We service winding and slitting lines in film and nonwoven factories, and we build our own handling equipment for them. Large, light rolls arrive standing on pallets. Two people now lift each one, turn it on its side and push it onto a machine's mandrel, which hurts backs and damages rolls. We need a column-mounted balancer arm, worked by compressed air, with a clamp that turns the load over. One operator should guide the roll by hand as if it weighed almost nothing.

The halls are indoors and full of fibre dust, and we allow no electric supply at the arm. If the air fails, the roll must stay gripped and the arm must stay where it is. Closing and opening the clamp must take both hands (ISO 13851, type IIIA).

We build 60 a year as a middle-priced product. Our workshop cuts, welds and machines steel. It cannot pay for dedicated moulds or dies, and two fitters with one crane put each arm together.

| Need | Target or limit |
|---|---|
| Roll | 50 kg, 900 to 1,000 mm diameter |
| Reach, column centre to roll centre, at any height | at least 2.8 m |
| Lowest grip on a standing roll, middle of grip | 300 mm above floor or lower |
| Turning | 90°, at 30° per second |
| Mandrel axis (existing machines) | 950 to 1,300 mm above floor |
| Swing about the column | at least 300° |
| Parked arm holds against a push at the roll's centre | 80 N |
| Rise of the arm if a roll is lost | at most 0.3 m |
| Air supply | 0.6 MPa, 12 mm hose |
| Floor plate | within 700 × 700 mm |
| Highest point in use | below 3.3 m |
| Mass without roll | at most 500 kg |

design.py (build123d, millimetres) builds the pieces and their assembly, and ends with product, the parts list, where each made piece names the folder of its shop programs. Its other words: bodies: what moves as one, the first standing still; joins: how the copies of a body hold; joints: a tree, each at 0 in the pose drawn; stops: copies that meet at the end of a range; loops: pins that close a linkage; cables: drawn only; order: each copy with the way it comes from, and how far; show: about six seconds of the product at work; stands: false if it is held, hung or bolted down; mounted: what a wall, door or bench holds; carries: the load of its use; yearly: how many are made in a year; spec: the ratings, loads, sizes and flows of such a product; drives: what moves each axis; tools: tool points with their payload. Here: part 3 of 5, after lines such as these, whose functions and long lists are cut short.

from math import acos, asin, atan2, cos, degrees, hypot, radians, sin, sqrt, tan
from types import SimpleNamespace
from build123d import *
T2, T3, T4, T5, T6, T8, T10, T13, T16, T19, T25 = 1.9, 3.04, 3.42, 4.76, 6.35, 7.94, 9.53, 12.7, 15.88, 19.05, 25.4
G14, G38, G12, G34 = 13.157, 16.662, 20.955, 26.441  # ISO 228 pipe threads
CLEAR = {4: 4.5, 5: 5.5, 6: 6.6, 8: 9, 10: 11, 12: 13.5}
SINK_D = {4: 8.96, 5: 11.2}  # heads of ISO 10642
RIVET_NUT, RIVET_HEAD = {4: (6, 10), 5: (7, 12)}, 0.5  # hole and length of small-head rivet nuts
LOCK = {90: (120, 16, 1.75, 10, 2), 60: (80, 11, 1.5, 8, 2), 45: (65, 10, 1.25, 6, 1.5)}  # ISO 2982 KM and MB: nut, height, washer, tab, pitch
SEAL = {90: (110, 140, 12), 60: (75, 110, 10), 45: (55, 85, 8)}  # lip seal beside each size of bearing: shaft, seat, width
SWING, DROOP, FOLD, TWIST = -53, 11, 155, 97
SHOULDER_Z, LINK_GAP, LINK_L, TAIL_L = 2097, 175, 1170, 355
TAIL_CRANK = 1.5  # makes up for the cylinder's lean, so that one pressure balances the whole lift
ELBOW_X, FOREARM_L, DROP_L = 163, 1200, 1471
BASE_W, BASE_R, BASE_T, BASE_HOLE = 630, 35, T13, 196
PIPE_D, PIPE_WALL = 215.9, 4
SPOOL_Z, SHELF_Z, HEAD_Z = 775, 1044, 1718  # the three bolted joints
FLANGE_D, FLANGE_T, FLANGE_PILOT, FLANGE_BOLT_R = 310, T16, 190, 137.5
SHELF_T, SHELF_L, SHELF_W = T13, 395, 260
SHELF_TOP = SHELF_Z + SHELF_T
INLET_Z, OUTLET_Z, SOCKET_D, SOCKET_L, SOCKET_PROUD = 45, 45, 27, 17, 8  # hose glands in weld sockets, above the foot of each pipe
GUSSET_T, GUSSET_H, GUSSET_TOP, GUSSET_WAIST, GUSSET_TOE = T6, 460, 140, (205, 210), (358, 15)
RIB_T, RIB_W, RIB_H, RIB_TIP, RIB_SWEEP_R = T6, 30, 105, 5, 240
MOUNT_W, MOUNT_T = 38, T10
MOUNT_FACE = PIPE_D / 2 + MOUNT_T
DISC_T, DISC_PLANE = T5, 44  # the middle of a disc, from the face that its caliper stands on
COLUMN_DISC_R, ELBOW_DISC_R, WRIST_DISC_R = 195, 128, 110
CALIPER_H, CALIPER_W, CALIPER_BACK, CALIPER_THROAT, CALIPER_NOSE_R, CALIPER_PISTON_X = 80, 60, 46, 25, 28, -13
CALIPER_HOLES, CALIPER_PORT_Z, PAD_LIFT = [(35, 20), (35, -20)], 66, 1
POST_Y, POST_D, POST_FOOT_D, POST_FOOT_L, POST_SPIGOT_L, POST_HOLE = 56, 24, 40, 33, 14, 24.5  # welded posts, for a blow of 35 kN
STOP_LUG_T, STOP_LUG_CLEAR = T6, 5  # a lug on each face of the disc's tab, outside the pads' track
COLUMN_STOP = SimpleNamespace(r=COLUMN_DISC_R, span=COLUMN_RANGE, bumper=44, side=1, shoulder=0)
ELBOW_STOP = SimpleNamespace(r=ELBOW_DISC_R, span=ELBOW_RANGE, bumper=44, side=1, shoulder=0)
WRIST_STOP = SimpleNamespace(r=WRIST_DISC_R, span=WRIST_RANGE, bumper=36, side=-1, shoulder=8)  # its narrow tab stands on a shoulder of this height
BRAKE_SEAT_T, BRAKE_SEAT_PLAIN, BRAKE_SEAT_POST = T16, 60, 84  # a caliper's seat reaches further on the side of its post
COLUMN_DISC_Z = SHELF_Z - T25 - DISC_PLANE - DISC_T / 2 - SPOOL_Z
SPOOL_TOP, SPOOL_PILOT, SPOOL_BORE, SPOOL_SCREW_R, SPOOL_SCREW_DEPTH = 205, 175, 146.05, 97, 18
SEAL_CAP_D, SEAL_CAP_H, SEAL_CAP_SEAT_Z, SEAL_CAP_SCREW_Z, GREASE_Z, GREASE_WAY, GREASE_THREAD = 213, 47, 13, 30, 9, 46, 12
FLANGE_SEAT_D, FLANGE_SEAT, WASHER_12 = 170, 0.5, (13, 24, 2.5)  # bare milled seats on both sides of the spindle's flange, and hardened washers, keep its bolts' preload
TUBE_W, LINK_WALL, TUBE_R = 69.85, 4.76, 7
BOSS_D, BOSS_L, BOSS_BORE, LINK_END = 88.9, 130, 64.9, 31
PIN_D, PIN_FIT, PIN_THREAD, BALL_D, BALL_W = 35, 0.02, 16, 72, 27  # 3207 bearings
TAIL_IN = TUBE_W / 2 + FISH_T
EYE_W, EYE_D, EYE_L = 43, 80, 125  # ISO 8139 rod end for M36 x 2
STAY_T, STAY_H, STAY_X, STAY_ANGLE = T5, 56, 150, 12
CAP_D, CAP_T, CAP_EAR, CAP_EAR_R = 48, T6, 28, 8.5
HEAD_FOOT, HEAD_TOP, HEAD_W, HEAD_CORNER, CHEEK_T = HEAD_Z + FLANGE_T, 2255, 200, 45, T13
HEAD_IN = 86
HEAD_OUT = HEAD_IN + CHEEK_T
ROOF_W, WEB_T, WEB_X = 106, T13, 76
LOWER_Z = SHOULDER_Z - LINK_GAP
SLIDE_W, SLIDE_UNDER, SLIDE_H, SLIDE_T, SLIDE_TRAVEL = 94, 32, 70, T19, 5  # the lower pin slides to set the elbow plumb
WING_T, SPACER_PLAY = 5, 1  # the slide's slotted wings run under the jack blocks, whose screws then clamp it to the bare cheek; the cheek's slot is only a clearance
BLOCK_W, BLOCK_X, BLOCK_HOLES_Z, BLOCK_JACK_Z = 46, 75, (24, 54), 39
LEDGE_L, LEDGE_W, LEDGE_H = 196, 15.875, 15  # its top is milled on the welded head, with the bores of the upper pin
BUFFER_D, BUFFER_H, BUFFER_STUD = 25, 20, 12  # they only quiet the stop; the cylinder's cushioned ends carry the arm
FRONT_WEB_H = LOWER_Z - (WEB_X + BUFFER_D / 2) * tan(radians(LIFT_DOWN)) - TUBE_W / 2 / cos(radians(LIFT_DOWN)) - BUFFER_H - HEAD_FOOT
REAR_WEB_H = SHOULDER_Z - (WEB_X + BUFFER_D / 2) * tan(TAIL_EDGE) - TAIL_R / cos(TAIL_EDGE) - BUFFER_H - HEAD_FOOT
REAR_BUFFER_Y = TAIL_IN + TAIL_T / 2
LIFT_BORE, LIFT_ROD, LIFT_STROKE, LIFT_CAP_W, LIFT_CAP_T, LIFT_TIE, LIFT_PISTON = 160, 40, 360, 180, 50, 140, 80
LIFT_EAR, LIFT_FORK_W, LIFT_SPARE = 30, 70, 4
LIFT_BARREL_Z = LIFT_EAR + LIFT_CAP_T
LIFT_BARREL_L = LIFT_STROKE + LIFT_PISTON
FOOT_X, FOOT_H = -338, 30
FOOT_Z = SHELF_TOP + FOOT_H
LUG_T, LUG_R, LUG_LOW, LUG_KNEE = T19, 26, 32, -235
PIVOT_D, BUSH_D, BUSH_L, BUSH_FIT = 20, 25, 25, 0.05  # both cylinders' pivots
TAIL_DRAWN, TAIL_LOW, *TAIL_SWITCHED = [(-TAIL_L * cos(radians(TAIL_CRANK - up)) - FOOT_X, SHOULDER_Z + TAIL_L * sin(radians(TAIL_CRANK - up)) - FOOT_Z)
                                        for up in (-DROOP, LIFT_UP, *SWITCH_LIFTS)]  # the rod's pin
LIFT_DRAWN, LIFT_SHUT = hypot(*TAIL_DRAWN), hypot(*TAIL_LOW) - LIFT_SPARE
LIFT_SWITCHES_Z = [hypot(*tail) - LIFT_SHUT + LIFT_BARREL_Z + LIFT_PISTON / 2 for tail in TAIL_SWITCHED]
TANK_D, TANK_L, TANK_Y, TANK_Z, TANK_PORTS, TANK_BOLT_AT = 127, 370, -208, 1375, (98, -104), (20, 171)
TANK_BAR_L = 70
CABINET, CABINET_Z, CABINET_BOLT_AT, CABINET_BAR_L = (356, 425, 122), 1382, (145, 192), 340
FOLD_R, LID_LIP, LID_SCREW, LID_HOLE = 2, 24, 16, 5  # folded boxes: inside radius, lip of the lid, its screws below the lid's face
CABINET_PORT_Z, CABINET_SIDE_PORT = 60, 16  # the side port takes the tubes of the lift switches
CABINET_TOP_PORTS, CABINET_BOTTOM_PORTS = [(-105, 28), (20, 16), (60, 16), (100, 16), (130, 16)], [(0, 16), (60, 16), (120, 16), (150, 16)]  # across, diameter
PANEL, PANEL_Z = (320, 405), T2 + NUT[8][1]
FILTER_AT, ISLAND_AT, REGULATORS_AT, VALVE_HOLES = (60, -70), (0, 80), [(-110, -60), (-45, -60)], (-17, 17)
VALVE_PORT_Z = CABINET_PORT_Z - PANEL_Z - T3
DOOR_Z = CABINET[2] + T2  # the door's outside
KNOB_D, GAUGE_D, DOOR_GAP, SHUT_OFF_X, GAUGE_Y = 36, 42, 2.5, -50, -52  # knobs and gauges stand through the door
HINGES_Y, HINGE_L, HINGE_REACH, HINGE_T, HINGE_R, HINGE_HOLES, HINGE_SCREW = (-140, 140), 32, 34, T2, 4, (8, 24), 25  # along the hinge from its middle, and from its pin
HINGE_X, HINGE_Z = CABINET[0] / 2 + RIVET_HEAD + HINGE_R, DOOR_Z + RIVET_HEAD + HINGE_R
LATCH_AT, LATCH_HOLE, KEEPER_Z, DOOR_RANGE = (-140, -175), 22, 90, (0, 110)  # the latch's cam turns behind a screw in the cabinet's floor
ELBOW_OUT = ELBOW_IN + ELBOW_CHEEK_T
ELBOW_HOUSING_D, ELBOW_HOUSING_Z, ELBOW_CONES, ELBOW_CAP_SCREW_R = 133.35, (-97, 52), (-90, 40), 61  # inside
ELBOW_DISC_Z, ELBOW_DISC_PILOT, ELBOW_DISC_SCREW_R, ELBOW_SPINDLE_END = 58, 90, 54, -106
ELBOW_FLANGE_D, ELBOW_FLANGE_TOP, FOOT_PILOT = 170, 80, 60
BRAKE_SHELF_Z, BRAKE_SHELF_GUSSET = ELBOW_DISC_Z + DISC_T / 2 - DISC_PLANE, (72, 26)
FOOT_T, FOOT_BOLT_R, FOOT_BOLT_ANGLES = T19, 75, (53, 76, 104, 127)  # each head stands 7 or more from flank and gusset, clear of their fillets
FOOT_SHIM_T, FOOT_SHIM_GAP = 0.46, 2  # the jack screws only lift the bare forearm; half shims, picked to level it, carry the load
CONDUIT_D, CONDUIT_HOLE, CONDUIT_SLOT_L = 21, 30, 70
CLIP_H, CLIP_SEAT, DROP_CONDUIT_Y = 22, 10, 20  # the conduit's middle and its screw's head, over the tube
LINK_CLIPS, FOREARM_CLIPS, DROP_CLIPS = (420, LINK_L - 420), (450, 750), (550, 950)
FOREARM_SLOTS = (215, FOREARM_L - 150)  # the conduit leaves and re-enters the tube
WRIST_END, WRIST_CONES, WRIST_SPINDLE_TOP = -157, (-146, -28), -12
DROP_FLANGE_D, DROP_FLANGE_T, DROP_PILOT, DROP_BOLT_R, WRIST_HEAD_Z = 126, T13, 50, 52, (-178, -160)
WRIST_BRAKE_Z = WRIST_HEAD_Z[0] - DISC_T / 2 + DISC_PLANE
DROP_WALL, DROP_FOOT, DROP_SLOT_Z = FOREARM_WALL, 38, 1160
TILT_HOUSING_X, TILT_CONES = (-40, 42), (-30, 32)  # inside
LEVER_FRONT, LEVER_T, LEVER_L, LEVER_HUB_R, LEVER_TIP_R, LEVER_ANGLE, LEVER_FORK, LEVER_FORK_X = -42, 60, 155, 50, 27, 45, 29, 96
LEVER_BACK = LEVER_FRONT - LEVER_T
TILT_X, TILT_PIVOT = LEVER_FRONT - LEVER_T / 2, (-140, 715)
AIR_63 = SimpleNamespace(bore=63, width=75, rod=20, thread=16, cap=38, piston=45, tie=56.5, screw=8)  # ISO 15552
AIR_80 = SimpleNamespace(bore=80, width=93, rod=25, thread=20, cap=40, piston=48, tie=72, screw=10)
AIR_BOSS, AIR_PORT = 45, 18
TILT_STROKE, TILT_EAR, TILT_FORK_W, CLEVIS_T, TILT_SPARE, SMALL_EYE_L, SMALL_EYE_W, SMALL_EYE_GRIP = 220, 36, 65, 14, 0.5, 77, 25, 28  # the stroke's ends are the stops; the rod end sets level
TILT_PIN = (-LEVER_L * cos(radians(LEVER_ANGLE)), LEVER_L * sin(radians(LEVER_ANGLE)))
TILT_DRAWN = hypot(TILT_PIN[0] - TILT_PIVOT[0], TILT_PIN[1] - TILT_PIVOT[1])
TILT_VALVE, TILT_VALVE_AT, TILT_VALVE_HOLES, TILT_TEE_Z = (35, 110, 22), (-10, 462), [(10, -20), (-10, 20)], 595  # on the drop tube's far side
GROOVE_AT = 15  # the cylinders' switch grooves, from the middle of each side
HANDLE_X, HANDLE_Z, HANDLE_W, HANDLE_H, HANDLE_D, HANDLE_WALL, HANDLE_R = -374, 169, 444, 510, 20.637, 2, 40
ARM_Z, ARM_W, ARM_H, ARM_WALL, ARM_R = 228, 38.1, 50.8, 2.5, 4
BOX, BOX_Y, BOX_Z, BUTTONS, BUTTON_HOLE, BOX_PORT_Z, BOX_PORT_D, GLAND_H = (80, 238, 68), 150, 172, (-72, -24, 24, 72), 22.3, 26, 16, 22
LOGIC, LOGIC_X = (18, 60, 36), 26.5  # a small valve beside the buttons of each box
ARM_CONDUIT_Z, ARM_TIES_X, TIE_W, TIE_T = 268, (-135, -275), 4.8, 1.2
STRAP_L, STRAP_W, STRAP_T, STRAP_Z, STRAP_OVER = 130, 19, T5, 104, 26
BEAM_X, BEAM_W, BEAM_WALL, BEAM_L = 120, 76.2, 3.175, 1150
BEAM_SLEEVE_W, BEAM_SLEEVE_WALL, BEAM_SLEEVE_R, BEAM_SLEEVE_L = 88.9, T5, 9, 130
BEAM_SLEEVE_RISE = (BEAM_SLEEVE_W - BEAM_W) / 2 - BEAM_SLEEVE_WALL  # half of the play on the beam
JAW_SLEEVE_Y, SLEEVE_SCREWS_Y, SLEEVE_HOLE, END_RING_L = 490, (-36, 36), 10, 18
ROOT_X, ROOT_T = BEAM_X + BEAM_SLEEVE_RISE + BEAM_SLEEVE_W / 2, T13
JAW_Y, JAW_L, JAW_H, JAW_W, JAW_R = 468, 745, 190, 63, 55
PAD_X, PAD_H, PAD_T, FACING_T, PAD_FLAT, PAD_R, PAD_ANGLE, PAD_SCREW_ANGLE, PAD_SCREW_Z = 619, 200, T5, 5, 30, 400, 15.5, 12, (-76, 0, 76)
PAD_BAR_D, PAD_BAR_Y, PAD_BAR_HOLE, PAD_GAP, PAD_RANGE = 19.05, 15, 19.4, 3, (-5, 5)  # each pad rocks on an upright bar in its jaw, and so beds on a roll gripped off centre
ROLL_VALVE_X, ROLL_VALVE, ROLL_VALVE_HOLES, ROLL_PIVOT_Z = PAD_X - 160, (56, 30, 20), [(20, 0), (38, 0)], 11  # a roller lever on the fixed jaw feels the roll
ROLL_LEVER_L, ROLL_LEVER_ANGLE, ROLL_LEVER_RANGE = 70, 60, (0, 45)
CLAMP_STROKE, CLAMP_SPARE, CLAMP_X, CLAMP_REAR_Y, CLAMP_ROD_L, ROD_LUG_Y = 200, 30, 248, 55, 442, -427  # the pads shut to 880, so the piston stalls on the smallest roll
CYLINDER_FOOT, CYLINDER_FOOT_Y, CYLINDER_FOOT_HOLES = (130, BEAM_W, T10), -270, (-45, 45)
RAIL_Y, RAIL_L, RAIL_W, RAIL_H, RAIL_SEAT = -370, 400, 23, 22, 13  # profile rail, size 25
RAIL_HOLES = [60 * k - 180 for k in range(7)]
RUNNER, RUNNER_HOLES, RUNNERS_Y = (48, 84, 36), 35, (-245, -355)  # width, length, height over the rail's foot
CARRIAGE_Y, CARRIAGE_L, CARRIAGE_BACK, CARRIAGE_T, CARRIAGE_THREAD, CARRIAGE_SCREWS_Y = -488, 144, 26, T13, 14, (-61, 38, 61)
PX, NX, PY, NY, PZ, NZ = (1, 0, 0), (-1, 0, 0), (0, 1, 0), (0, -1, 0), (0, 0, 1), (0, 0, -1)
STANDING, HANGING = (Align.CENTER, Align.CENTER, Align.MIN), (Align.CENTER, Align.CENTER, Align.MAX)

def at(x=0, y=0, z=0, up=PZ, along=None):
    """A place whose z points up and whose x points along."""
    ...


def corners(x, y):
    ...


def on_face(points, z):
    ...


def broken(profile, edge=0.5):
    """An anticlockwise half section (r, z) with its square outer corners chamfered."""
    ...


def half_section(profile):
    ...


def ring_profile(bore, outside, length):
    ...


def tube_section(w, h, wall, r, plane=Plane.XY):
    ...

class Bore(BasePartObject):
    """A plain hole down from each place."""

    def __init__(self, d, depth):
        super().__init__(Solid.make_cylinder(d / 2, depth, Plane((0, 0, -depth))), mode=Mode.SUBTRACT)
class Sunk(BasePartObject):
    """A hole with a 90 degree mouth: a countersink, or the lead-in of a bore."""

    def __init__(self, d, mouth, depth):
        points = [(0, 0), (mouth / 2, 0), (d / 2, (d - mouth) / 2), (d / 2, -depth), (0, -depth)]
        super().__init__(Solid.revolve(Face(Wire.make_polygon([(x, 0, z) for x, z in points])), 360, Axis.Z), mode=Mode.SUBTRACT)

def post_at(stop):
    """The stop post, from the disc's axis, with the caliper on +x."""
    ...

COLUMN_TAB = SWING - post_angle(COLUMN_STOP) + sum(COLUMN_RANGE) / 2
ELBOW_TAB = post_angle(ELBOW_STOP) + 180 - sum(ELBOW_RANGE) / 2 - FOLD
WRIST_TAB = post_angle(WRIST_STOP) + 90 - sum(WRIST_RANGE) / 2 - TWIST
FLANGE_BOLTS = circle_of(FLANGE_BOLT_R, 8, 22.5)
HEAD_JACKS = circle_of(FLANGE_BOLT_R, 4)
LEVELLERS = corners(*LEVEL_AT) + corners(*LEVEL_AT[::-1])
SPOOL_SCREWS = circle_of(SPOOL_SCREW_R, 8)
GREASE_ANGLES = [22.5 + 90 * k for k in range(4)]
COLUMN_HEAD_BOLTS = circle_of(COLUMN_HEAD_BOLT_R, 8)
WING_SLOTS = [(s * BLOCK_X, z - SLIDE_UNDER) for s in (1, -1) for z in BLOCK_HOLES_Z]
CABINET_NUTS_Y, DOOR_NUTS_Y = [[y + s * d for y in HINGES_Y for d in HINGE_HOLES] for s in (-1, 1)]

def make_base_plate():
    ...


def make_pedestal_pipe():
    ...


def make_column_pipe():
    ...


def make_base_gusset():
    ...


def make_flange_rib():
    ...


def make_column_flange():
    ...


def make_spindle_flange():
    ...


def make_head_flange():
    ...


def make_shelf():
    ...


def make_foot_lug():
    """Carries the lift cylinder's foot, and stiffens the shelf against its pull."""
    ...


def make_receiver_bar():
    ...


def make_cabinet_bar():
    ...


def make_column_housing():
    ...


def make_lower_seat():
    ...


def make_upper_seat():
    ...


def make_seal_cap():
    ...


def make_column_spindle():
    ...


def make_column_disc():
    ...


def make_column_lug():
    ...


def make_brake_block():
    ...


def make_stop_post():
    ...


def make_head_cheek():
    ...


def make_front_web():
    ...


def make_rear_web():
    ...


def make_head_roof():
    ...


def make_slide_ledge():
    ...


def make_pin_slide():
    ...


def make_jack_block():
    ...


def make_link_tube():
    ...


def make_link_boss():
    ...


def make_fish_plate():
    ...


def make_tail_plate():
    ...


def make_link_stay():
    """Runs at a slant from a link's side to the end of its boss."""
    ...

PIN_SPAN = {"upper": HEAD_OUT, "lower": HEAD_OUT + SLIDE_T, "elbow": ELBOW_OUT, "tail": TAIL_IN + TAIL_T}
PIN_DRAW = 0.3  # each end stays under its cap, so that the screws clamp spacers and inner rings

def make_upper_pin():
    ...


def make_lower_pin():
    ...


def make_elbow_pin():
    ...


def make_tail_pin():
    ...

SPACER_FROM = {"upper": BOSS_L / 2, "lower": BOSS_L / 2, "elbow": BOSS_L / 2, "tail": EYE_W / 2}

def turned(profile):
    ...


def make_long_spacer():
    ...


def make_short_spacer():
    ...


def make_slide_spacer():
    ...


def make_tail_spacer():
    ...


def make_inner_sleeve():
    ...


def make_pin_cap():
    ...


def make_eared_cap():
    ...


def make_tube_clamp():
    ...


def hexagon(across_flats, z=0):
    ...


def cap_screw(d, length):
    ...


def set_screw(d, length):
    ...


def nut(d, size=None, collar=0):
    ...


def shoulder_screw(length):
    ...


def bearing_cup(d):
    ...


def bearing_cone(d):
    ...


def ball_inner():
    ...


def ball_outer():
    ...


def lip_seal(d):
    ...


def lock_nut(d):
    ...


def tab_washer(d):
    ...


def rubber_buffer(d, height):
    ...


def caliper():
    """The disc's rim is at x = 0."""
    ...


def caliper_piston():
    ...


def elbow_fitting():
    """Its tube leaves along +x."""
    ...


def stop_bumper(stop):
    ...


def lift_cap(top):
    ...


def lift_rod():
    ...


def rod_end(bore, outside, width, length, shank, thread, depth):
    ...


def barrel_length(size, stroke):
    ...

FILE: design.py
FITTING_L, THROTTLE_H, THROTTLE_REACH, UNION_L = 30, 18, 26, 26


def fitting(thread, flats, length, tail=9, bore=9):
    with BuildPart() as piece:
        extrude(hexagon(flats), 8)
        revolve(half_section([(0, -tail), (thread / 2, -tail), (thread / 2, 0), (flats / 2 - 1.5, 0), (flats / 2 - 1.5, length - 4), (8, length - 4), (8, length - 2), (9, length - 2), (9, length), (0, length)]), Axis.Z)
        Hole(bore / 2)
    return piece.part


def throttle():
    """A banjo flow control with a pilot check valve; its tube leaves along +x, its pilot tube at the side."""
    with BuildPart() as valve:
        extrude(hexagon(19), 7)
        revolve(half_section([(0, -9), (G38 / 2, -9), (G38 / 2, 0), (9, 0), (9, 26), (3, 26), (3, 34), (6, 34), (6, 39), (0, 39)]), Axis.Z)
        with Locations(at(0, 0, THROTTLE_H, PX)):
            Cylinder(6.5, THROTTLE_REACH, align=STANDING)
    return valve.part


def snap_neck(hole):
    """The barb and neck that pass a box's sheet, whose near face is at z = 0."""
    return [(hole / 2 - 0.5, -6), (hole / 2 + 0.4, -T2 - 0.6), (hole / 2 + 0.4, -T2 - 0.1), (hole / 2, -T2 - 0.1), (hole / 2, 0)]


def bushing(hole, height=6):
    return turned([(hole / 2 - 1.5, -6), *snap_neck(hole), (hole / 2 + 2.5, 0), (hole / 2 + 2.5, height), (hole / 2 - 1.5, height)])


CONDUIT_BEND_R, CONDUIT_BEND_FOOT, CONDUIT_BEND_MOUTH = 24, 6, 10


def conduit_elbow():
    """Snaps into the cabinet's top, and lays the conduit over toward +x."""
    hole, bend = CABINET_TOP_PORTS[0][1], Axis((CONDUIT_BEND_R, 0, CONDUIT_BEND_FOOT), PY)
    with BuildPart() as elbow:
        revolve(half_section([(CONDUIT_D / 2, -6), *snap_neck(hole), (hole / 2 + 3, 0), (hole / 2 + 3, CONDUIT_BEND_FOOT), (CONDUIT_D / 2, CONDUIT_BEND_FOOT)]), Axis.Z)
        with BuildSketch(Plane.XY.offset(CONDUIT_BEND_FOOT)):
            Circle(hole / 2)
            Circle(CONDUIT_D / 2, mode=Mode.SUBTRACT)
        revolve(axis=bend, revolution_arc=90)
        with Locations(at(CONDUIT_BEND_R, 0, CONDUIT_BEND_FOOT + CONDUIT_BEND_R, PX)):
            add(turned(ring_profile(CONDUIT_D, hole + 3, CONDUIT_BEND_MOUTH)))
    return elbow.part


def hinge_half(on_door):
    """A flag hinge round a corner, with its pin along y: the lower half lies on the cabinet's side, the upper on the door."""
    with BuildPart() as half:
        with Locations(at(0, 0.05, 0, PY, NZ) if on_door else at(up=NY, along=NX)):
            Cylinder(HINGE_R, HINGE_L, align=STANDING)
            with Locations((HINGE_R, 0, 0)):
                Box(HINGE_T, HINGE_REACH, HINGE_L, align=(Align.MAX, Align.MIN, Align.MIN))
        with Locations(at(up=NY)):
            Bore(HINGE_R + 0.06, HINGE_L - 6) if on_door else Cylinder(HINGE_R / 2, HINGE_L - 8, align=HANGING)
        with Locations(*[at(-HINGE_SCREW, y, 0) if on_door else at(0, -y, -HINGE_SCREW, PX) for y in HINGE_HOLES]):
            Bore(CLEAR[4], HINGE_R)
    return half.part


CAM_Z = KEEPER_Z - 5 / 2 - DOOR_Z


def door_latch():
    """Snaps into the door from behind; z points inward."""
    depth = -CAM_Z - T2 - 0.1
    return turned([(6.03, -6), *snap_neck(LATCH_HOLE), (14, 0), (14, 4), (9, 4), (9, depth), (6.03, depth)])


def latch_cam():
    with BuildPart() as cam:
        with BuildSketch(Plane.XY.offset(CAM_Z)):
            with Locations((0, -7.5)):
                SlotCenterToCenter(15, 16, rotation=90)
        extrude(amount=-3)
        with Locations((0, 0, CAM_Z)):
            Cylinder(6, 4 - CAM_Z, align=STANDING)
        with Locations((0, 0, 4)):
            Box(2, 12, 3, align=HANGING, mode=Mode.SUBTRACT)
    return cam.part


def cable_tie():
    """Goes round the handle's arm and the conduit on top of it."""
    top = ARM_CONDUIT_Z - ARM_Z + CONDUIT_D / 2 + 0.2
    with BuildPart() as tie:
        for grow, mode in ((TIE_T, Mode.ADD), (0, Mode.SUBTRACT)):
            with BuildSketch() as loop:
                side = [(ARM_W / 2 + grow, -ARM_H / 2 - grow), (ARM_W / 2 + grow, ARM_H / 2), (8 + grow, top + grow)]
                Polygon(*side, *[(-x, y) for x, y in side[::-1]], align=None)
                fillet(loop.vertices().filter_by(lambda v: abs(v.Y - ARM_H / 2) > 1), ARM_R + grow)
            extrude(amount=TIE_W, mode=mode)
    return tie.part


def beam_plug():
    inside = BEAM_W - 2 * BEAM_WALL + 0.06
    with BuildPart() as plug:
        with BuildSketch():
            RectangleRounded(BEAM_W, BEAM_W, TUBE_R)
        extrude(amount=3)
        extrude(tube_section(inside, inside, 2, TUBE_R - BEAM_WALL), 15, dir=NZ)
    return plug.part


def roll_valve():
    length, width, height = ROLL_VALVE
    with BuildPart() as valve:
        with Locations((-10, 0, 0)):
            Box(length, width, height, align=(Align.MIN, Align.CENTER, Align.MIN))
        with Locations(*ROLL_VALVE_HOLES):
            Hole(CLEAR[4] / 2)
        with Locations(at(0, width / 2, ROLL_PIVOT_Z, PY)):
            Bore(8.06, width - 5)
    return valve.part


def roll_lever():
    """From its pivot along x, with its shaft along -z."""
    with BuildPart() as lever:
        with BuildSketch():
            with Locations((ROLL_LEVER_L / 2, 0)):
                SlotCenterToCenter(ROLL_LEVER_L, 12)
        extrude(amount=4)
        Cylinder(4, ROLL_VALVE[1] - 6, align=HANGING)
        with Locations((ROLL_LEVER_L, 0, 4)):
            Cylinder(8, 8, align=STANDING)
    return lever.part


def grommet(length, wall, width=CONDUIT_HOLE, blind=False):
    """Lines or shuts a hole or slot in a tube's wall, whose outside is at z = 0."""
    with BuildPart() as lining:
        for z, height, grow in ((-wall - 1.5, 1.5, 2), (-wall, wall, 0), (0, 1.5, 3)):
            with BuildSketch(Plane.XY.offset(z)):
                for size, mode in ((grow, Mode.ADD), *([] if blind and z == 0 else [(-3, Mode.SUBTRACT)])):
                    SlotOverall(length + size, width + size, mode=mode) if length > width else Circle((length + size) / 2, mode=mode)
            extrude(amount=height)
    return lining.part


def conduit_clip():
    """The conduit snaps in along x, over the screw."""
    with BuildPart() as clip:
        with BuildSketch(Plane.YZ):
            with Locations((0, RIVET_HEAD)):
                Rectangle(15, CLIP_H - RIVET_HEAD, align=(Align.CENTER, Align.MIN))
            with Locations((0, CLIP_H)):
                Circle(CONDUIT_D / 2 + 3)
                Circle(CONDUIT_D / 2 + 0.2, mode=Mode.SUBTRACT)
                Rectangle(16, CLIP_H, align=(Align.CENTER, Align.MIN), mode=Mode.SUBTRACT)
        extrude(amount=8, both=True)
        with Locations((0, 0, CLIP_H)):
            Bore(SINK_D[5] + 0.3, CLIP_H - CLIP_SEAT)
        with Locations((0, 0, CLIP_SEAT)):
            Sunk(CLEAR[5], SINK_D[5], CLIP_SEAT)
    return clip.part


TEE_REACH, CONDUIT_BORE, SLEEVE_D, DIVIDER_Y = 28, 17, 12, 7


def conduit_tee():
    with BuildPart() as tee:
        Cylinder(13.5, 44)
        with Locations(at(up=PX)):
            Cylinder(10, TEE_REACH, align=STANDING)
        with Locations(at(TEE_REACH, 0, 0, PX)):
            Bore(CONDUIT_BORE, TEE_REACH)
        Hole(CONDUIT_D / 2)
    return tee.part


def conduit_divider():
    """Ends the conduit in two outlets, side by side on +x."""
    with BuildPart() as divider:
        Cylinder(13.5, 44)
        with BuildSketch(Plane.YZ):
            SlotCenterToCenter(2 * DIVIDER_Y, SLEEVE_D + 4)
        extrude(amount=TEE_REACH)
        with Locations(*[at(TEE_REACH, s * DIVIDER_Y, 0, PX) for s in (1, -1)]):
            Bore(SLEEVE_D, TEE_REACH)
        with Locations((0, 0, 22)):
            Bore(CONDUIT_D, 42)
    return divider.part


def supply_plug():
    return turned([(4.5, 0), (10, 0), (10, 26), (6.5, 26), (6.5, 34), (5, 36), (6, 38), (6, 46), (4.5, 46)])


TANK_BOSS, TANK_NECK, TANK_FOOT_T = 6, 28, 4


def receiver():
    r, half, foot_y = TANK_D / 2, TANK_L / 2, -MOUNT_FACE - TANK_Y
    with BuildPart() as tank:
        Cylinder(r, TANK_L)
        fillet(tank.edges().filter_by(GeomType.CIRCLE), 30)
        for side in (1, -1):
            with Locations((0, foot_y, side * TANK_BOLT_AT[1])):
                Box(TANK_BAR_L - 6, TANK_FOOT_T, 36, align=(Align.CENTER, Align.MAX, Align.CENTER))
                with Locations((0, 0, -side * 20)):
                    Box(TANK_BAR_L - 6, foot_y - 40, TANK_FOOT_T, align=(Align.CENTER, Align.MAX, Align.CENTER))
                with Locations(*[at(x, 0, 0, PY) for x in (TANK_BOLT_AT[0], -TANK_BOLT_AT[0])]):
                    Bore(CLEAR[8], TANK_FOOT_T)
        ports = [at(-r - TANK_BOSS, 0, z, NX) for z in TANK_PORTS] + [at(0, 0, -half - TANK_NECK, NZ), at(0, 0, half + TANK_BOSS)]
        for place, length in zip(ports, (10, 10, TANK_NECK + 1, 7)):
            with Locations(place):
                Cylinder(12, length, align=HANGING)
                Bore(G38, length + 4)
        with BuildPart(mode=Mode.SUBTRACT) as room:
            Cylinder(r - 2.5, TANK_L - 5)
            fillet(room.edges().filter_by(GeomType.CIRCLE), 27.5)
    return tank.part


def drain_cock():
    with BuildPart() as cock:
        extrude(hexagon(21), 30)
        Cylinder(G38 / 2, 9, align=HANGING)
        with Locations(at(0, 0, 15, PX)):
            Cylinder(5, 26, align=STANDING)
        with BuildSketch(Plane.YZ.offset(26)):
            with Locations((0, 15)):
                SlotOverall(44, 16)
        extrude(amount=14)
    return cock.part


def safety_valve():
    with BuildPart() as valve:
        extrude(hexagon(19), 6)
        revolve(half_section([(0, -9), (G38 / 2, -9), (G38 / 2, 0), (6, 0), (6, 36), (2, 36), (2, 42), (0, 42)]), Axis.Z)
    return valve.part


def silencer():
    with BuildPart() as muffler:
        extrude(hexagon(30), 6)
        revolve(half_section([(0, -12), (G34 / 2, -12), (G34 / 2, 0), (13, 0), (10, 26), (0, 26)]), Axis.Z)
    return muffler.part


LOCK_VALVE_H, LOCK_VALVE_PORT, BOOSTER_NECK, BOOSTER_PORT_Z = 46, (0, -62, 24), 8, 36


def lock_valve():
    """Screws into the rod side of the lift cylinder, and carries the booster; its spool lies along y, with the ports for pilot, bleed and sensor at -y"""
    with BuildPart() as valve:
        Cylinder(G34 / 2, 12, align=HANGING)
        extrude(hexagon(30), 6)
        with BuildSketch(Plane.XY.offset(6)):
            RectangleRounded(50, 76, 4)
        extrude(amount=LOCK_VALVE_H - 6)
        with Locations(at(*LOCK_VALVE_PORT, NY)):
            Cylinder(16, 24, align=HANGING)
        with Locations((0, 0, LOCK_VALVE_H)):
            Bore(G34, 14)
    return valve.part


LIFT_SWITCH_PORT, TILT_SWITCH_PORT = (-18, 25, 0), (8, 0, 15)


def lift_switch():
    """Clips over a tie rod on the z axis; its head lies against the barrel, and its tubes leave along +y"""
    with BuildPart() as switch:
        with BuildSketch():
            with Locations((0, 3)):
                RectangleRounded(24, 18, 2)
            with Locations((LIFT_SWITCH_PORT[0], LIFT_SWITCH_PORT[1] - 10)):
                RectangleRounded(20, 20, 2)
            with Locations((0, -8)):
                SlotCenterToCenter(16, 15.96, rotation=90, mode=Mode.SUBTRACT)
        extrude(amount=15, both=True)
    return switch.part


def tilt_switch():
    """Its tongue is clamped in a switch groove, whose mouth is at x = 0; its tubes leave along +z"""
    with BuildPart() as switch:
        with BuildSketch():
            Rectangle(2 * TILT_SWITCH_PORT[0], 14, align=(Align.MIN, Align.CENTER))
            Rectangle(1.9, 5.04, align=(Align.MAX, Align.CENTER))
        extrude(amount=TILT_SWITCH_PORT[2], both=True)
    return switch.part


TILT_FEED, TILT_OUTLETS, TILT_PILOT_Y = (-TUBE_W / 2 - CLIP_H - TILT_VALVE_AT[0], 20, TILT_VALVE[2] / 2), [(27, y, 29) for y in (9, -9)], TILT_VALVE[1] / 2 + 8


def tilt_valve():
    """Lies flat: its supply and two silencers on -x, an elbow for each side of the cylinder on +x, and a pilot at each end"""
    width, middle = TILT_VALVE[0], TILT_VALVE[2] / 2
    with BuildPart() as valve:
        Box(*TILT_VALVE, align=STANDING)
        with Locations(at(0, 0, middle, PY)):
            Cylinder(4, 2 * TILT_PILOT_Y)
        with Locations(at(0, 0, middle, NX)):
            Cylinder(7, 7 - TILT_FEED[0], align=STANDING)
        with Locations(at(*TILT_FEED, PY)):
            Cylinder(6.5, TILT_FEED[1], align=HANGING)
        with Locations(*[at(-width / 2, y, middle, NX) for y in (18, -18)]):
            Cone(6, 4, 14, align=STANDING)
        for x, y, z in TILT_OUTLETS:
            with Locations(at(0, y, middle, PX)):
                Cylinder(7, x + 7, align=STANDING)
            with Locations((x, y, z)):
                Cylinder(6.5, z - middle, align=HANGING)
        with Locations(*TILT_VALVE_HOLES):
            Hole(CLEAR[4] / 2)
    return valve.part


def booster():
    """Its supply and pilot ports look along -y."""
    with BuildPart() as valve:
        Cylinder(G34 / 2, 12, align=HANGING)
        extrude(hexagon(30), BOOSTER_NECK)
        with BuildSketch(Plane.XY.offset(BOOSTER_NECK)):
            with Locations((-22, 0)):
                RectangleRounded(110, 60, 6)
        extrude(amount=56)
        with Locations(at(10, -30, BOOSTER_PORT_Z, NY)):
            Cylinder(10, 16, align=STANDING)
        with Locations(at(-30, -30, BOOSTER_PORT_Z, NY)):
            Cylinder(6, 16, align=STANDING)
    return valve.part


DOOR_OVER_PANEL = DOOR_Z - PANEL_Z - T3


def stem(height, r, head_d, head_from, head_to):
    """A knob or gauge on its stem; the head's faces count from the door's outside."""
    low, high = DOOR_OVER_PANEL + head_from, DOOR_OVER_PANEL + head_to
    return turned([(0, height), (r, height), (r, low), (head_d / 2, low), (head_d / 2, high - 2), (head_d / 2 - 2, high), (0, high)])


def filter_regulator():
    """Shut-off valve, 40 um filter, regulator, gauge and check valve in one block; inlet at -x, outlet at +x, both turned down."""
    with BuildPart() as unit:
        with BuildSketch():
            RectangleRounded(145, 56, 5)
        extrude(amount=74)
        with Locations(at(0, -28, VALVE_PORT_Z, NY), at(0, 28, VALVE_PORT_Z, PY)):
            Cylinder(24, 52, align=STANDING)
        add(stem(74, 6, GAUGE_D, -22, 3))
        with Locations((SHUT_OFF_X, 0, 0)):
            add(stem(74, 14, KNOB_D, 4, 22))
        with Locations(*[at(x, -28, VALVE_PORT_Z, NY) for x in (-60, 60)]):
            Cylinder(10, 20, align=STANDING)
        with Locations(*[at(x, 0, 0, NZ) for x in VALVE_HOLES]):
            Bore(4, 10)
    return unit.part


def precision_regulator():
    with BuildPart() as unit:
        with BuildSketch():
            RectangleRounded(50, 50, 5)
        extrude(amount=66)
        add(stem(66, 14, KNOB_D, 4, 22))
        with Locations(at(0, -25, 35, NY)):
            Cylinder(7, -GAUGE_Y - 15, align=STANDING)
        with Locations((0, GAUGE_Y, 0)):
            add(stem(35, 6, GAUGE_D, -22, 3))
        with Locations(*[at(x, 25, VALVE_PORT_Z, PY) for x in (-12, 12)]):
            Cylinder(6, 12, align=STANDING)
        with Locations(*[at(x, 0, 0, NZ) for x in VALVE_HOLES]):
            Bore(4, 10)
    return unit.part


ISLAND_L, ISLAND_SIDE_PORT = 284, 12


def valve_island():
    """Eight air-piloted valves on one gallery: load memory, balance selector, set-down sensor, lock pilot, lowering bleed, height memory, jaw toggle and clamp."""
    with BuildPart() as unit:
        Box(ISLAND_L, 70, 66, align=STANDING)
        with Locations((0, 0, 66)):
            with GridLocations(34, 1, 8, 1):
                Box(27, 110, 36, align=STANDING)
        with Locations(at(ISLAND_L / 2, 0, VALVE_PORT_Z, PX)):
            Cylinder(CABINET_SIDE_PORT / 2 + 1, ISLAND_SIDE_PORT, align=STANDING)
        for x, hole in CABINET_TOP_PORTS:
            with Locations(at(x, 35, VALVE_PORT_Z, PY)):
                Cylinder(hole / 2 + 1, 16, align=STANDING)
        with Locations(*[at(x + dx, -35, VALVE_PORT_Z, NY) for x, _ in REGULATORS_AT for dx in (-12, 12)], at(134, -35, VALVE_PORT_Z, NY)):
            Cylinder(6, 12, align=STANDING)
        with Locations(*[at(x, y, 0, NZ) for x, y in corners(110, 25)]):
            Bore(4, 10)
    return unit.part


BUTTON_VALVE_H = 40


def button_head(mushroom=False):
    r = 20 if mushroom else 11.5
    return turned([(0, -14), (11, -14), (11, 0), (14.5, 0), (14.5, 9), (9, 9), (9, 11), (r, 11), (r, 15), (r - 3, 18), (0, 18)])


def button_valve():
    with BuildPart() as valve:
        Box(32, 32, BUTTON_VALVE_H, align=STANDING)
        with Locations(at(up=NZ)):
            Bore(22, 15)
    return valve.part


def logic_valve():
    with BuildPart() as valve:
        Box(*LOGIC, align=STANDING)
        with Locations(*[at(0, y, 0, NZ) for y in VALVE_HOLES]):
            Bore(4, 10)
    return valve.part


def rail_section(play=0):
    with BuildSketch(Plane.XZ) as section:
        side = [(RAIL_W / 2 + play, 0), (RAIL_W / 2 + play, 8), (8.5 + play, 11), (8.5 + play, 14), (RAIL_W / 2 + play, 17), (RAIL_W / 2 + play, RAIL_H + play)]
        Polygon(*side, *[(-x, z) for x, z in side[::-1]], align=None)
    return section.sketch


def profile_rail():
    with BuildPart() as rail:
        extrude(rail_section(), RAIL_L / 2, both=True)
        with Locations(*[(0, y, RAIL_H) for y in RAIL_HOLES]):
            Bore(7, RAIL_H)
            Bore(11, RAIL_H - RAIL_SEAT)
    return rail.part


def runner_block():
    with BuildPart() as block:
        with Locations((0, 0, RUNNER[2])):
            Box(RUNNER[0], RUNNER[1], RUNNER[2] - 5.5, align=HANGING)
        extrude(rail_section(0.03), RUNNER[1], both=True, mode=Mode.SUBTRACT)
        with Locations(*on_face(corners(RUNNER_HOLES / 2, RUNNER_HOLES / 2), RUNNER[2])):
            Bore(6, 9)
        with Locations(at(0, RUNNER[1] / 2, RAIL_H + 5, PY)):
            Cylinder(3.5, 10, align=STANDING)
        with Locations((0, RUNNER[1] / 2 + 6, RAIL_H + 5)):
            Cylinder(2.5, 8, align=STANDING)  # grease nipple
    return block.part


# ================================================================ where the links stand
FLOOR = Location()
SPOOL = Pos(0, 0, SPOOL_Z) * Rot(0, 0, COLUMN_TAB)
SEAL_CAP = SPOOL * Pos(0, 0, COLUMN_DISC_Z + DISC_T)
TURRET = Rot(0, 0, SWING)
SPINDLE = TURRET * Pos(0, 0, SPOOL_Z)
UPPER = TURRET * Pos(0, 0, SHOULDER_Z) * Rot(0, DROOP, 0)
LOWER = TURRET * Pos(0, 0, LOWER_Z) * Rot(0, DROOP, 0)
ELBOW = UPPER * Pos(LINK_L, 0, 0) * Rot(0, -DROOP, 0)
ELBOW_AXIS = ELBOW * Pos(ELBOW_X, 0, 0)
ELBOW_SPINDLE = ELBOW_AXIS * Rot(0, 0, FOLD)
FOREARM = ELBOW_SPINDLE * Pos(0, 0, ELBOW_FLANGE_TOP + FOOT_SHIM_T + FOOT_T)
WRIST = FOREARM * Pos(FOREARM_L, 0, 0)
WRIST_SPINDLE = WRIST * Rot(0, 0, TWIST)
TOOL = WRIST_SPINDLE * Pos(0, 0, -DROP_L)
TILT_AXIS = TOOL * at(up=PX) * Rot(0, 0, 180 - LEVER_ANGLE)  # z along the shaft, x along the lever
LIFT = TURRET * Pos(FOOT_X, 0, FOOT_Z) * Rot(0, degrees(atan2(*TAIL_DRAWN)), 0)
LIFT_EYE = LIFT * Pos(0, 0, LIFT_DRAWN)
LIFT_HEAD = LIFT * Pos(0, 0, LIFT_BARREL_Z + LIFT_BARREL_L)
LOCK_VALVE = LIFT_HEAD * at(LIFT_CAP_W / 2, 0, LIFT_CAP_T / 2, PX, PZ)
BOOSTER = LOCK_VALVE * Pos(0, 0, LOCK_VALVE_H)
LIFT_SWITCHES = [LIFT * Pos(LIFT_TIE / 2, LIFT_TIE / 2, z) for z in LIFT_SWITCHES_Z]
TILT = TOOL * at(TILT_X, *TILT_PIVOT, (0, TILT_PIN[0] - TILT_PIVOT[0], TILT_PIN[1] - TILT_PIVOT[1])) * Pos(0, 0, TILT_EAR)  # the cylinder's rear face
TILT_BARREL = TILT * Rot(0, 0, 90)
TILT_SWITCH = TILT_BARREL * at(1 - AIR_80.width / 2, GROOVE_AT, AIR_80.cap + TILT_SPARE + AIR_80.piston / 2, along=NX)  # feels the piston with the beam level
TILT_VALVE_SEAT = TOOL * at(TILT_VALVE_AT[0], -TUBE_W / 2 - RIVET_HEAD, TILT_VALVE_AT[1], NY)
TILT_EYE = TILT * at(0, 0, TILT_DRAWN - TILT_EAR, PZ, PY)
CLAMP = TOOL * at(CLAMP_X, CLAMP_REAR_Y, 0, NY, PZ)
TANK = TURRET * Pos(0, TANK_Y, TANK_Z)
CASE = TURRET * at(0, MOUNT_FACE, CABINET_Z, PY, NX)
VALVES = CASE * Pos(0, 0, PANEL_Z + T3)
BRAKES = [TURRET * at(-COLUMN_DISC_R, 0, SHELF_Z - T25, NZ, NX), ELBOW_AXIS * Pos(ELBOW_DISC_R, 0, BRAKE_SHELF_Z), WRIST * at(0, -WRIST_DISC_R, WRIST_BRAKE_Z, NZ, NY)]
POSTS = [brake * Pos(-stop.r, 0) * Pos(*post_at(stop)) for brake, stop in zip(BRAKES, (COLUMN_STOP, ELBOW_STOP, WRIST_STOP))]
DISCS = [SPOOL * Pos(0, 0, COLUMN_DISC_Z), ELBOW_SPINDLE * Pos(0, 0, ELBOW_DISC_Z), WRIST_SPINDLE * Pos(0, 0, WRIST_HEAD_Z[0] - DISC_T)]
LUGS = [[disc * Rot(0, 0, tab) * Pos(0, 0, z) for z in (DISC_T, -STOP_LUG_T)] for disc, tab in zip(DISCS, (0, ELBOW_TAB, WRIST_TAB))]
BRAKE_PORTS = [brake * at(CALIPER_BACK, 0, CALIPER_PORT_Z, PX, way) for brake, way in zip(BRAKES, (PY, NZ, (0, 2, 1)))]
PIVOTS = [TURRET * Pos(0, 0, SHOULDER_Z), ELBOW, TURRET * Pos(0, 0, LOWER_Z), ELBOW * Pos(0, 0, -LINK_GAP)]
TAIL_ROOT = UPPER * Rot(0, TAIL_CRANK, 0)
TAIL = TAIL_ROOT * Pos(-TAIL_L, 0, 0)
SIDES = [at(up=NY), at(up=PY, along=NX)]  # near and far side of the arm: z looks outward, y up
CHEEKS = [TURRET * side * Pos(0, LOWER_Z, HEAD_OUT) for side in SIDES]
JACK_BLOCKS = [(cheek, s) for cheek in CHEEKS for s in (1, -1)]
BLOCK_SCREWS = [cheek * Pos(x, z, WING_T + T16) for cheek in CHEEKS for x, z in WING_SLOTS]
SPACERS = {name: [frame * side * Pos(0, 0, SPACER_FROM[name]) for frame in frames for side in SIDES]
           for name, frames in (("upper", PIVOTS[:1]), ("lower", PIVOTS[2:3]), ("elbow", PIVOTS[1::2]), ("tail", [TAIL]))}
PIN_ENDS = [frame * side * Pos(0, 0, PIN_SPAN[name]) for frame, name in ((PIVOTS[0], "upper"), (PIVOTS[2], "lower"), (TAIL, "tail")) for side in SIDES]
EARED_ENDS = [frame * side * Pos(0, 0, ELBOW_OUT) for frame in PIVOTS[1::2] for side in SIDES]
STAYS = [frame * at(STAY_X, s * TUBE_W / 2, 0, (sin(radians(STAY_ANGLE)), s * cos(radians(STAY_ANGLE)), 0), (-cos(radians(STAY_ANGLE)), s * sin(radians(STAY_ANGLE)), 0))
         for frame in (UPPER * at(LINK_L, along=NX), LOWER, LOWER * at(LINK_L, along=NX)) for s in (1, -1)]
HANDLE = TOOL * at(HANDLE_X, 0, HANDLE_Z, PX)
BOXES = [TOOL * at(HANDLE_X - HANDLE_D / 2, s * BOX_Y, BOX_Z, PX) for s in (1, -1)]
GRIPS = [TOOL * at(HANDLE_X - HANDLE_D / 2, s * HANDLE_W / 2, BOX_Z + z, PX, (0, s, 0)) for s in (1, -1) for z in (STRAP_Z, -STRAP_Z)]
BUTTON_PLACES = [box * at(0, y, 0, NZ) for box in BOXES for y in BUTTONS]
BEAM = TOOL * Pos(BEAM_X, 0, 0)
FACES = [at(), at(up=NZ)]  # top and underside of the beam
SLEEVE = BEAM * Pos(BEAM_SLEEVE_RISE, JAW_SLEEVE_Y, -BEAM_SLEEVE_RISE)
SLEEVE_BACK = BEAM * at(-BEAM_W / 2 - BEAM_SLEEVE_WALL, JAW_SLEEVE_Y, 0, NX)
BEAM_END = BEAM * Pos(0, BEAM_L / 2 - END_RING_L / 2, BEAM_SLEEVE_RISE)
FOOT_PLATE = BEAM * at(BEAM_W / 2, CYLINDER_FOOT_Y, 0, PX)
RAILS = [BEAM * Pos(0, RAIL_Y, 0) * Rot(0, turn, 0) for turn in (0, 180)]
CARRIAGE = BEAM * Pos(0, CARRIAGE_Y, 0)
JAWS = [TOOL * at(ROOT_X + ROOT_T, s * JAW_Y, 0, (0, 0, s)) for s in (1, -1)]

PADS = [jaw * at(PAD_X, -PAD_GAP, 0, NY) for jaw in JAWS]
PAD_BARS = [jaw * at(PAD_X, PAD_BAR_Y, 0, NY) for jaw in JAWS]
FEELER = JAWS[0] * at(ROLL_VALVE_X, 0, 0, NY, NX)
FEELER_PIVOT = FEELER * at(0, ROLL_VALVE[1] / 2 + 0.5, ROLL_PIVOT_Z, PY) * Rot(0, 0, -ROLL_LEVER_ANGLE)
BARRELS = [(TILT_BARREL, AIR_80, TILT_STROKE, (PZ, NZ)), (CLAMP, AIR_63, CLAMP_STROKE, (PZ, NY))]
AIR_PORTS = [barrel * at(size.width / 2, 0, z, PX, way) for barrel, size, stroke, ways in BARRELS for z, way in zip((AIR_PORT, barrel_length(size, stroke) - AIR_PORT), ways)]
UNIONS = [at(-PIPE_D / 2 - SOCKET_PROUD, 0, BASE_T + INLET_Z, NX), TURRET * at(0, PIPE_D / 2 + SOCKET_PROUD, SHELF_TOP + OUTLET_Z, PY)]
TANK_FITTINGS = [TANK * at(-TANK_D / 2 - TANK_BOSS, 0, z, NX) for z in TANK_PORTS]
DRAIN = TANK * at(0, 0, -TANK_L / 2 - TANK_NECK, NZ, NX)
CASE_PORTS = [CASE * at(x, s * CABINET[1] / 2, CABINET_PORT_Z, (0, s, 0)) for s, ports in ((1, CABINET_TOP_PORTS), (-1, CABINET_BOTTOM_PORTS)) for x, _ in ports]
SIDE_PORT = CASE * at(CABINET[0] / 2, ISLAND_AT[1], CABINET_PORT_Z, PX)
BOX_PORTS = [box * at(0, BOX[1] / 2, BOX_PORT_Z, PY) for box in BOXES]
LID_NUTS = [*[CASE * at(CABINET[0] / 2, y, HINGE_Z - HINGE_SCREW, PX) for y in CABINET_NUTS_Y], *[CASE * Pos(HINGE_X - HINGE_SCREW, y, DOOR_Z) for y in DOOR_NUTS_Y],
            *[box * at(0, s * BOX[1] / 2, BOX[2] + T2 - LID_SCREW, (0, s, 0)) for box in BOXES for s in (1, -1)]]
HINGES = [CASE * Pos(HINGE_X, y, HINGE_Z) for y in HINGES_Y]
LATCH = CASE * Pos(*LATCH_AT, DOOR_Z)
KEEPER = CASE * at(LATCH_AT[0], -CABINET[1] / 2, KEEPER_Z, NY)
LOCKS = [SPINDLE * at(up=NZ), ELBOW_SPINDLE * at(0, 0, ELBOW_CONES[0], NZ), WRIST_SPINDLE * Pos(0, 0, WRIST_CONES[1]), TILT_AXIS * at(0, 0, LEVER_BACK, NZ)]
COLUMN_BEARINGS = [SPINDLE * at(0, 0, SPOOL_TOP, NZ), SPINDLE]
ELBOW_BEARINGS = [ELBOW_AXIS * at(0, 0, ELBOW_CONES[1], NZ), ELBOW_AXIS * Pos(0, 0, ELBOW_CONES[0])]
SMALL_BEARINGS = [WRIST * Pos(0, 0, WRIST_CONES[0]), WRIST * at(0, 0, WRIST_CONES[1], NZ), TILT_AXIS * at(0, 0, TILT_CONES[1], NZ), TILT_AXIS * Pos(0, 0, TILT_CONES[0])]
SMALL_SEALS = [WRIST * Pos(0, 0, WRIST_END), TILT_AXIS * at(0, 0, TILT_HOUSING_X[1], NZ), TILT_AXIS * Pos(0, 0, TILT_HOUSING_X[0])]
LINK_BEARINGS = [frame * side * Pos(0, 0, BOSS_L / 2 - BALL_W) for frame in PIVOTS for side in SIDES]
BESIDE_TUBE = TUBE_W / 2 + CLIP_H
CLIPS = [*[LOWER * at(x, TUBE_W / 2, 0, PY) for x in LINK_CLIPS], *[FOREARM * at(x, 0, 0, NZ) for x in FOREARM_CLIPS], *[TOOL * at(-TUBE_W / 2, DROP_CONDUIT_Y, z, NX, PZ) for z in DROP_CLIPS]]
SLOTS = [*[FOREARM * at(x, 0, 0, NZ) for x in FOREARM_SLOTS], TOOL * at(-TUBE_W / 2, 0, DROP_SLOT_Z, NX, PZ)]
TEES = [ELBOW_AXIS * Pos(0, 0, -165), FOREARM * at(900, 0, -CLIP_H, PX, PY), TOOL * at(-BESIDE_TUBE, DROP_CONDUIT_Y, TILT_TEE_Z, along=NY), TOOL * at(-BESIDE_TUBE, DROP_CONDUIT_Y, 360, along=PY)]
DIVIDER = TOOL * at(-305, 0, ARM_CONDUIT_Z, PX, PZ)
PLUG = at(-285, -365, 10, (-0.6, -0.8, 0), PZ)
QUARTERS = [Rot(0, 0, 45 + 90 * k) for k in range(4)]


def copies(piece, places):
    return [place * piece for place in places]


def pattern(frame, points, z, up=PZ):
    return [frame * at(x, y, z, up) for x, y in points]


def ribs(frame, z, side):
    return [frame * quarter * at(PIPE_D / 2, side * RIB_T / 2, z, (0, -side, 0)) for quarter in QUARTERS]


if __name__ == "__main__":
    column_flange, flange_rib, m12_bolt, m12_nut, m8_nut, m6_nut = make_column_flange(), make_flange_rib(), cap_screw(12, 45), nut(12), nut(8), nut(6)
    tube_clamp, stop_post, thin_nut, m6_lock_nut = make_tube_clamp(), make_stop_post(), nut(16, (24, 8)), nut(6, collar=1.8)
    assembly = Compound(children=[
        FLOOR * make_base_plate(),  # Base plate-1
        Pos(0, 0, BASE_T) * Rot(0, 0, 90) * make_pedestal_pipe(),  # Pedestal pipe-1
        *copies(make_base_gusset(), [quarter * at(0, GUSSET_T / 2, BASE_T, NY) for quarter in QUARTERS]),  # Base gusset
        *copies(flange_rib, ribs(FLOOR, SPOOL_Z - FLANGE_T, -1) + ribs(TURRET, SHELF_TOP, 1) + ribs(TURRET, HEAD_Z - FLANGE_T, -1)),  # Flange rib
        *copies(column_flange, [Pos(0, 0, SPOOL_Z - FLANGE_T), Pos(0, 0, SPOOL_Z), TURRET * Pos(0, 0, HEAD_Z - FLANGE_T)]),  # Column flange
        *copies(cap_screw(12, 40), pattern(FLOOR, LEVELLERS, 40)),  # Levelling screw
        *copies(m12_nut, pattern(FLOOR, LEVELLERS, BASE_T)),  # Levelling nut
        *copies(turned(broken(ring_profile(G12, SOCKET_D, SOCKET_L))), [union * at(up=NZ) for union in UNIONS]),  # Weld socket
        *copies(fitting(G12, 24, UNION_L, 14, 12.2), UNIONS),  # Air union
        *copies(m12_bolt, pattern(FLOOR, FLANGE_BOLTS, SPOOL_Z + FLANGE_T) + pattern(TURRET, FLANGE_BOLTS, SHELF_TOP) + pattern(TURRET, FLANGE_BOLTS, HEAD_FOOT)),  # Flange bolt
        *copies(m12_nut, [place for frame, z in ((FLOOR, SPOOL_Z), (TURRET, SHELF_Z), (TURRET, HEAD_Z)) for place in pattern(frame, FLANGE_BOLTS, z - FLANGE_T, NZ)]),  # Flange nut

        SPOOL * make_column_housing(),  # Column housing-1
        SPOOL * make_lower_seat(),  # Lower seat-1
        SPOOL * make_upper_seat(),  # Upper seat-1
        *copies(bearing_cup(90), COLUMN_BEARINGS),  # Column cup
        *copies(bearing_cone(90), COLUMN_BEARINGS),  # Column cone
        DISCS[0] * make_column_disc(),  # Column disc-1
        *copies(make_column_lug(), LUGS[0]),  # Column lug
        SEAL_CAP * make_seal_cap(),  # Seal cap-1
        SEAL_CAP * at(0, 0, SEAL_CAP_SEAT_Z + SEAL[90][2], NZ) * lip_seal(90),  # Column seal-1
        *copies(cap_screw(8, 50), pattern(SEAL_CAP, SPOOL_SCREWS, SEAL_CAP_SCREW_Z)),  # Seal cap screw
        *copies(cap_screw(6, 10), [SEAL_CAP * Rot(0, 0, a) * at(SEAL_CAP_D / 2, 0, GREASE_Z, PX) for a in GREASE_ANGLES]),  # Grease screw
        SPINDLE * make_column_spindle(),  # Column spindle-1
        LOCKS[0] * tab_washer(90),  # Column tab washer-1
        LOCKS[0] * Pos(0, 0, LOCK[90][2]) * lock_nut(90),  # Column lock nut-1
        TURRET * Pos(0, 0, SHELF_Z - FLANGE_T) * make_spindle_flange(),  # Spindle flange-1
        *copies(turned(ring_profile(*WASHER_12)), pattern(TURRET, COLUMN_HEAD_BOLTS, SHELF_Z - FLANGE_SEAT)),  # Spindle washer
        *copies(cap_screw(12, 40), pattern(TURRET, COLUMN_HEAD_BOLTS, SHELF_Z - FLANGE_SEAT + WASHER_12[2])),  # Spindle bolt

        TURRET * Pos(0, 0, SHELF_Z) * make_shelf(),  # Shelf-1
        TURRET * Pos(0, 0, SHELF_TOP) * make_column_pipe(),  # Column pipe-1
        TURRET * at(0, LUG_T / 2, SHELF_TOP, NY) * make_foot_lug(),  # Foot lug-1
        *copies(turned(broken(ring_profile(PIVOT_D + 0.02, BUSH_D + BUSH_FIT, BUSH_L))), [LIFT * at(0, BUSH_L / 2, 0, NY), TOOL * at(TILT_X - BUSH_L / 2, *TILT_PIVOT, PX)]),  # Pivot bush
        *copies(make_receiver_bar(), [TURRET * at(0, -PIPE_D / 2, TANK_Z + s * TANK_BOLT_AT[1], NY) for s in (1, -1)]),  # Receiver bar
        *copies(make_cabinet_bar(), [CASE * Pos(0, s * CABINET_BOLT_AT[1], -MOUNT_T) for s in (1, -1)]),  # Cabinet bar

        BRAKES[0] * make_brake_block(),  # Brake block-1
        *copies(cap_screw(8, 50), pattern(BRAKES[0], CALIPER_HOLES, -T25 - SHELF_T, NZ)),  # Brake block screw
        *copies(caliper(), BRAKES),  # Caliper
        *copies(caliper_piston(), [brake * Pos(CALIPER_PISTON_X, 0, DISC_PLANE + DISC_T / 2 + PAD_LIFT) for brake in BRAKES]),  # Brake piston
        *copies(cap_screw(8, 30), [place for brake in BRAKES[1:] for place in pattern(brake, CALIPER_HOLES, -BRAKE_SEAT_T, NZ)]),  # Caliper screw
        *copies(elbow_fitting(), BRAKE_PORTS),  # Caliper fitting
        POSTS[0] * stop_post,  # Column post-1
        *copies(stop_post, POSTS[1:]),  # Stop post
        *copies(stop_bumper(COLUMN_STOP), [post * Pos(0, 0, POST_FOOT_L) for post in POSTS[:2]]),  # Stop bumper
        POSTS[2] * Pos(0, 0, POST_FOOT_L) * stop_bumper(WRIST_STOP),  # Wrist bumper-1

        TURRET * Pos(0, 0, HEAD_Z) * make_head_flange(),  # Head flange-1
        *copies(make_head_cheek(), [TURRET * side * Pos(0, 0, HEAD_IN) for side in SIDES]),  # Head cheek
        TURRET * at(WEB_X - WEB_T / 2, 0, HEAD_FOOT, PX) * make_front_web(),  # Front web-1
        TURRET * at(-WEB_X - WEB_T / 2, 0, HEAD_FOOT, PX) * make_rear_web(),  # Rear web-1
        TURRET * Pos(0, 0, HEAD_TOP - WEB_T) * make_head_roof(),  # Head roof-1
        *copies(make_slide_ledge(), [cheek * Pos(0, -SLIDE_UNDER - LEDGE_H / 2, LEDGE_W / 2) for cheek in CHEEKS]),  # Slide ledge
        *copies(make_pin_slide(), CHEEKS),  # Pin slide
        *copies(make_jack_block(), [cheek * (Pos(BLOCK_X, -SLIDE_UNDER, WING_T) if s > 0 else at(-BLOCK_X, -SLIDE_UNDER, WING_T + T16, NZ, NX)) for cheek, s in JACK_BLOCKS]),  # Jack block
        *copies(turned(ring_profile(10.5, 20, 2)), BLOCK_SCREWS),  # Block washer
        *copies(cap_screw(10, 35), [place * Pos(0, 0, 2) for place in BLOCK_SCREWS]),  # Block screw
        *copies(set_screw(8, 50), [cheek * at(s * (SLIDE_W / 2 + 50), BLOCK_JACK_Z - SLIDE_UNDER, WING_T + T16 / 2, (s, 0, 0)) for cheek, s in JACK_BLOCKS]),  # Slide screw
        *copies(cap_screw(10, 35), pattern(TURRET, HEAD_JACKS, HEAD_Z + 35)),  # Head jack screw
        *copies(nut(10), pattern(TURRET, HEAD_JACKS, HEAD_FOOT)),  # Head jack nut
        *copies(rubber_buffer(BUFFER_D, BUFFER_H), [TURRET * Pos(WEB_X, 0, HEAD_FOOT + FRONT_WEB_H), *[TURRET * Pos(-WEB_X, s * REAR_BUFFER_Y, HEAD_FOOT + REAR_WEB_H) for s in (1, -1)]]),  # Lift buffer

        *copies(make_link_tube(), [UPPER * SIDES[0], LOWER * SIDES[0]]),  # Link tube
        *copies(make_link_boss(), [frame * SIDES[0] for frame in PIVOTS]),  # Link boss
        *copies(make_fish_plate(), [UPPER * at(0, s * TUBE_W / 2, 0, (0, s, 0)) for s in (-1, 1)]),  # Fish plate
        *copies(make_tail_plate(), [TAIL_ROOT * at(0, s * TAIL_IN, 0, (0, s, 0)) for s in (-1, 1)]),  # Tail plate
        *copies(make_link_stay(), STAYS),  # Link stay
        *copies(ball_outer(), LINK_BEARINGS),  # Link outer ring
        *copies(ball_inner(), LINK_BEARINGS),  # Link inner ring
        *copies(make_inner_sleeve(), [frame * SIDES[0] for frame in PIVOTS]),  # Inner sleeve
        *copies(make_long_spacer(), SPACERS["upper"]),  # Long spacer
        *copies(make_slide_spacer(), SPACERS["lower"]),  # Slide spacer
        *copies(make_short_spacer(), SPACERS["elbow"]),  # Short spacer
        *copies(make_tail_spacer(), SPACERS["tail"]),  # Tail spacer
        PIN_ENDS[0] * at(z=-PIN_DRAW, up=NZ) * make_upper_pin(),  # Upper pin-1
        PIN_ENDS[2] * at(z=-PIN_DRAW, up=NZ) * make_lower_pin(),  # Lower pin-1
        PIN_ENDS[4] * at(z=-PIN_DRAW, up=NZ) * make_tail_pin(),  # Tail pin-1
        *copies(make_elbow_pin(), [end * at(z=-PIN_DRAW, up=NZ) for end in EARED_ENDS[::2]]),  # Elbow pin
        *copies(make_pin_cap(), PIN_ENDS),  # Pin cap
        *copies(make_eared_cap(), EARED_ENDS),  # Eared cap
        *copies(cap_screw(8, 20), [end * Pos(0, 0, CAP_T) for end in PIN_ENDS[:4] + EARED_ENDS]),  # Pin screw
        *copies(cap_screw(8, 20), [end * Pos(0, 0, CAP_T) for end in PIN_ENDS[4:]]),  # Tail screw
        *copies(cap_screw(6, 16), [end * Pos(0, y, CAP_T) for end in EARED_ENDS for y in (CAP_EAR, -CAP_EAR)]),  # Eared cap screw

        LIFT * Pos(0, 0, LIFT_EAR) * lift_cap(False),  # Lift foot cap-1
        LIFT * Pos(0, 0, LIFT_BARREL_Z) * turned(ring_profile(LIFT_BORE, LIFT_BORE + 10, LIFT_BARREL_L)),  # Lift barrel-1
        LIFT_HEAD * lift_cap(True),  # Lift head cap-1
        *copies(turned(broken(ring_profile(0, 16, LIFT_BARREL_L + 2 * LIFT_CAP_T), 1)), pattern(LIFT, corners(LIFT_TIE / 2, LIFT_TIE / 2), LIFT_EAR)),  # Lift tie rod
        LIFT_EYE * lift_rod(),  # Lift rod-1
        LIFT_EYE * at(0, 0, -EYE_L, NZ) * nut(36, (55, 18)),  # Lift rod nut-1
        LIFT_EYE * rod_end(PIN_D, EYE_D, EYE_W, EYE_L, 46, 36, 58),  # Lift rod end-1
        LIFT * at(0, -LIFT_FORK_W / 2, 0, NY) * shoulder_screw(LIFT_FORK_W),  # Foot bolt-1
        LOCK_VALVE * lock_valve(),  # Lock valve-1
        BOOSTER * booster(),  # Booster-1
        LIFT * at(LIFT_CAP_W / 2, 0, LIFT_EAR + LIFT_CAP_T / 2, PX) * silencer(),  # Silencer-1
        *copies(lift_switch(), LIFT_SWITCHES),  # Lift switch

        TANK * receiver(),  # Receiver-1
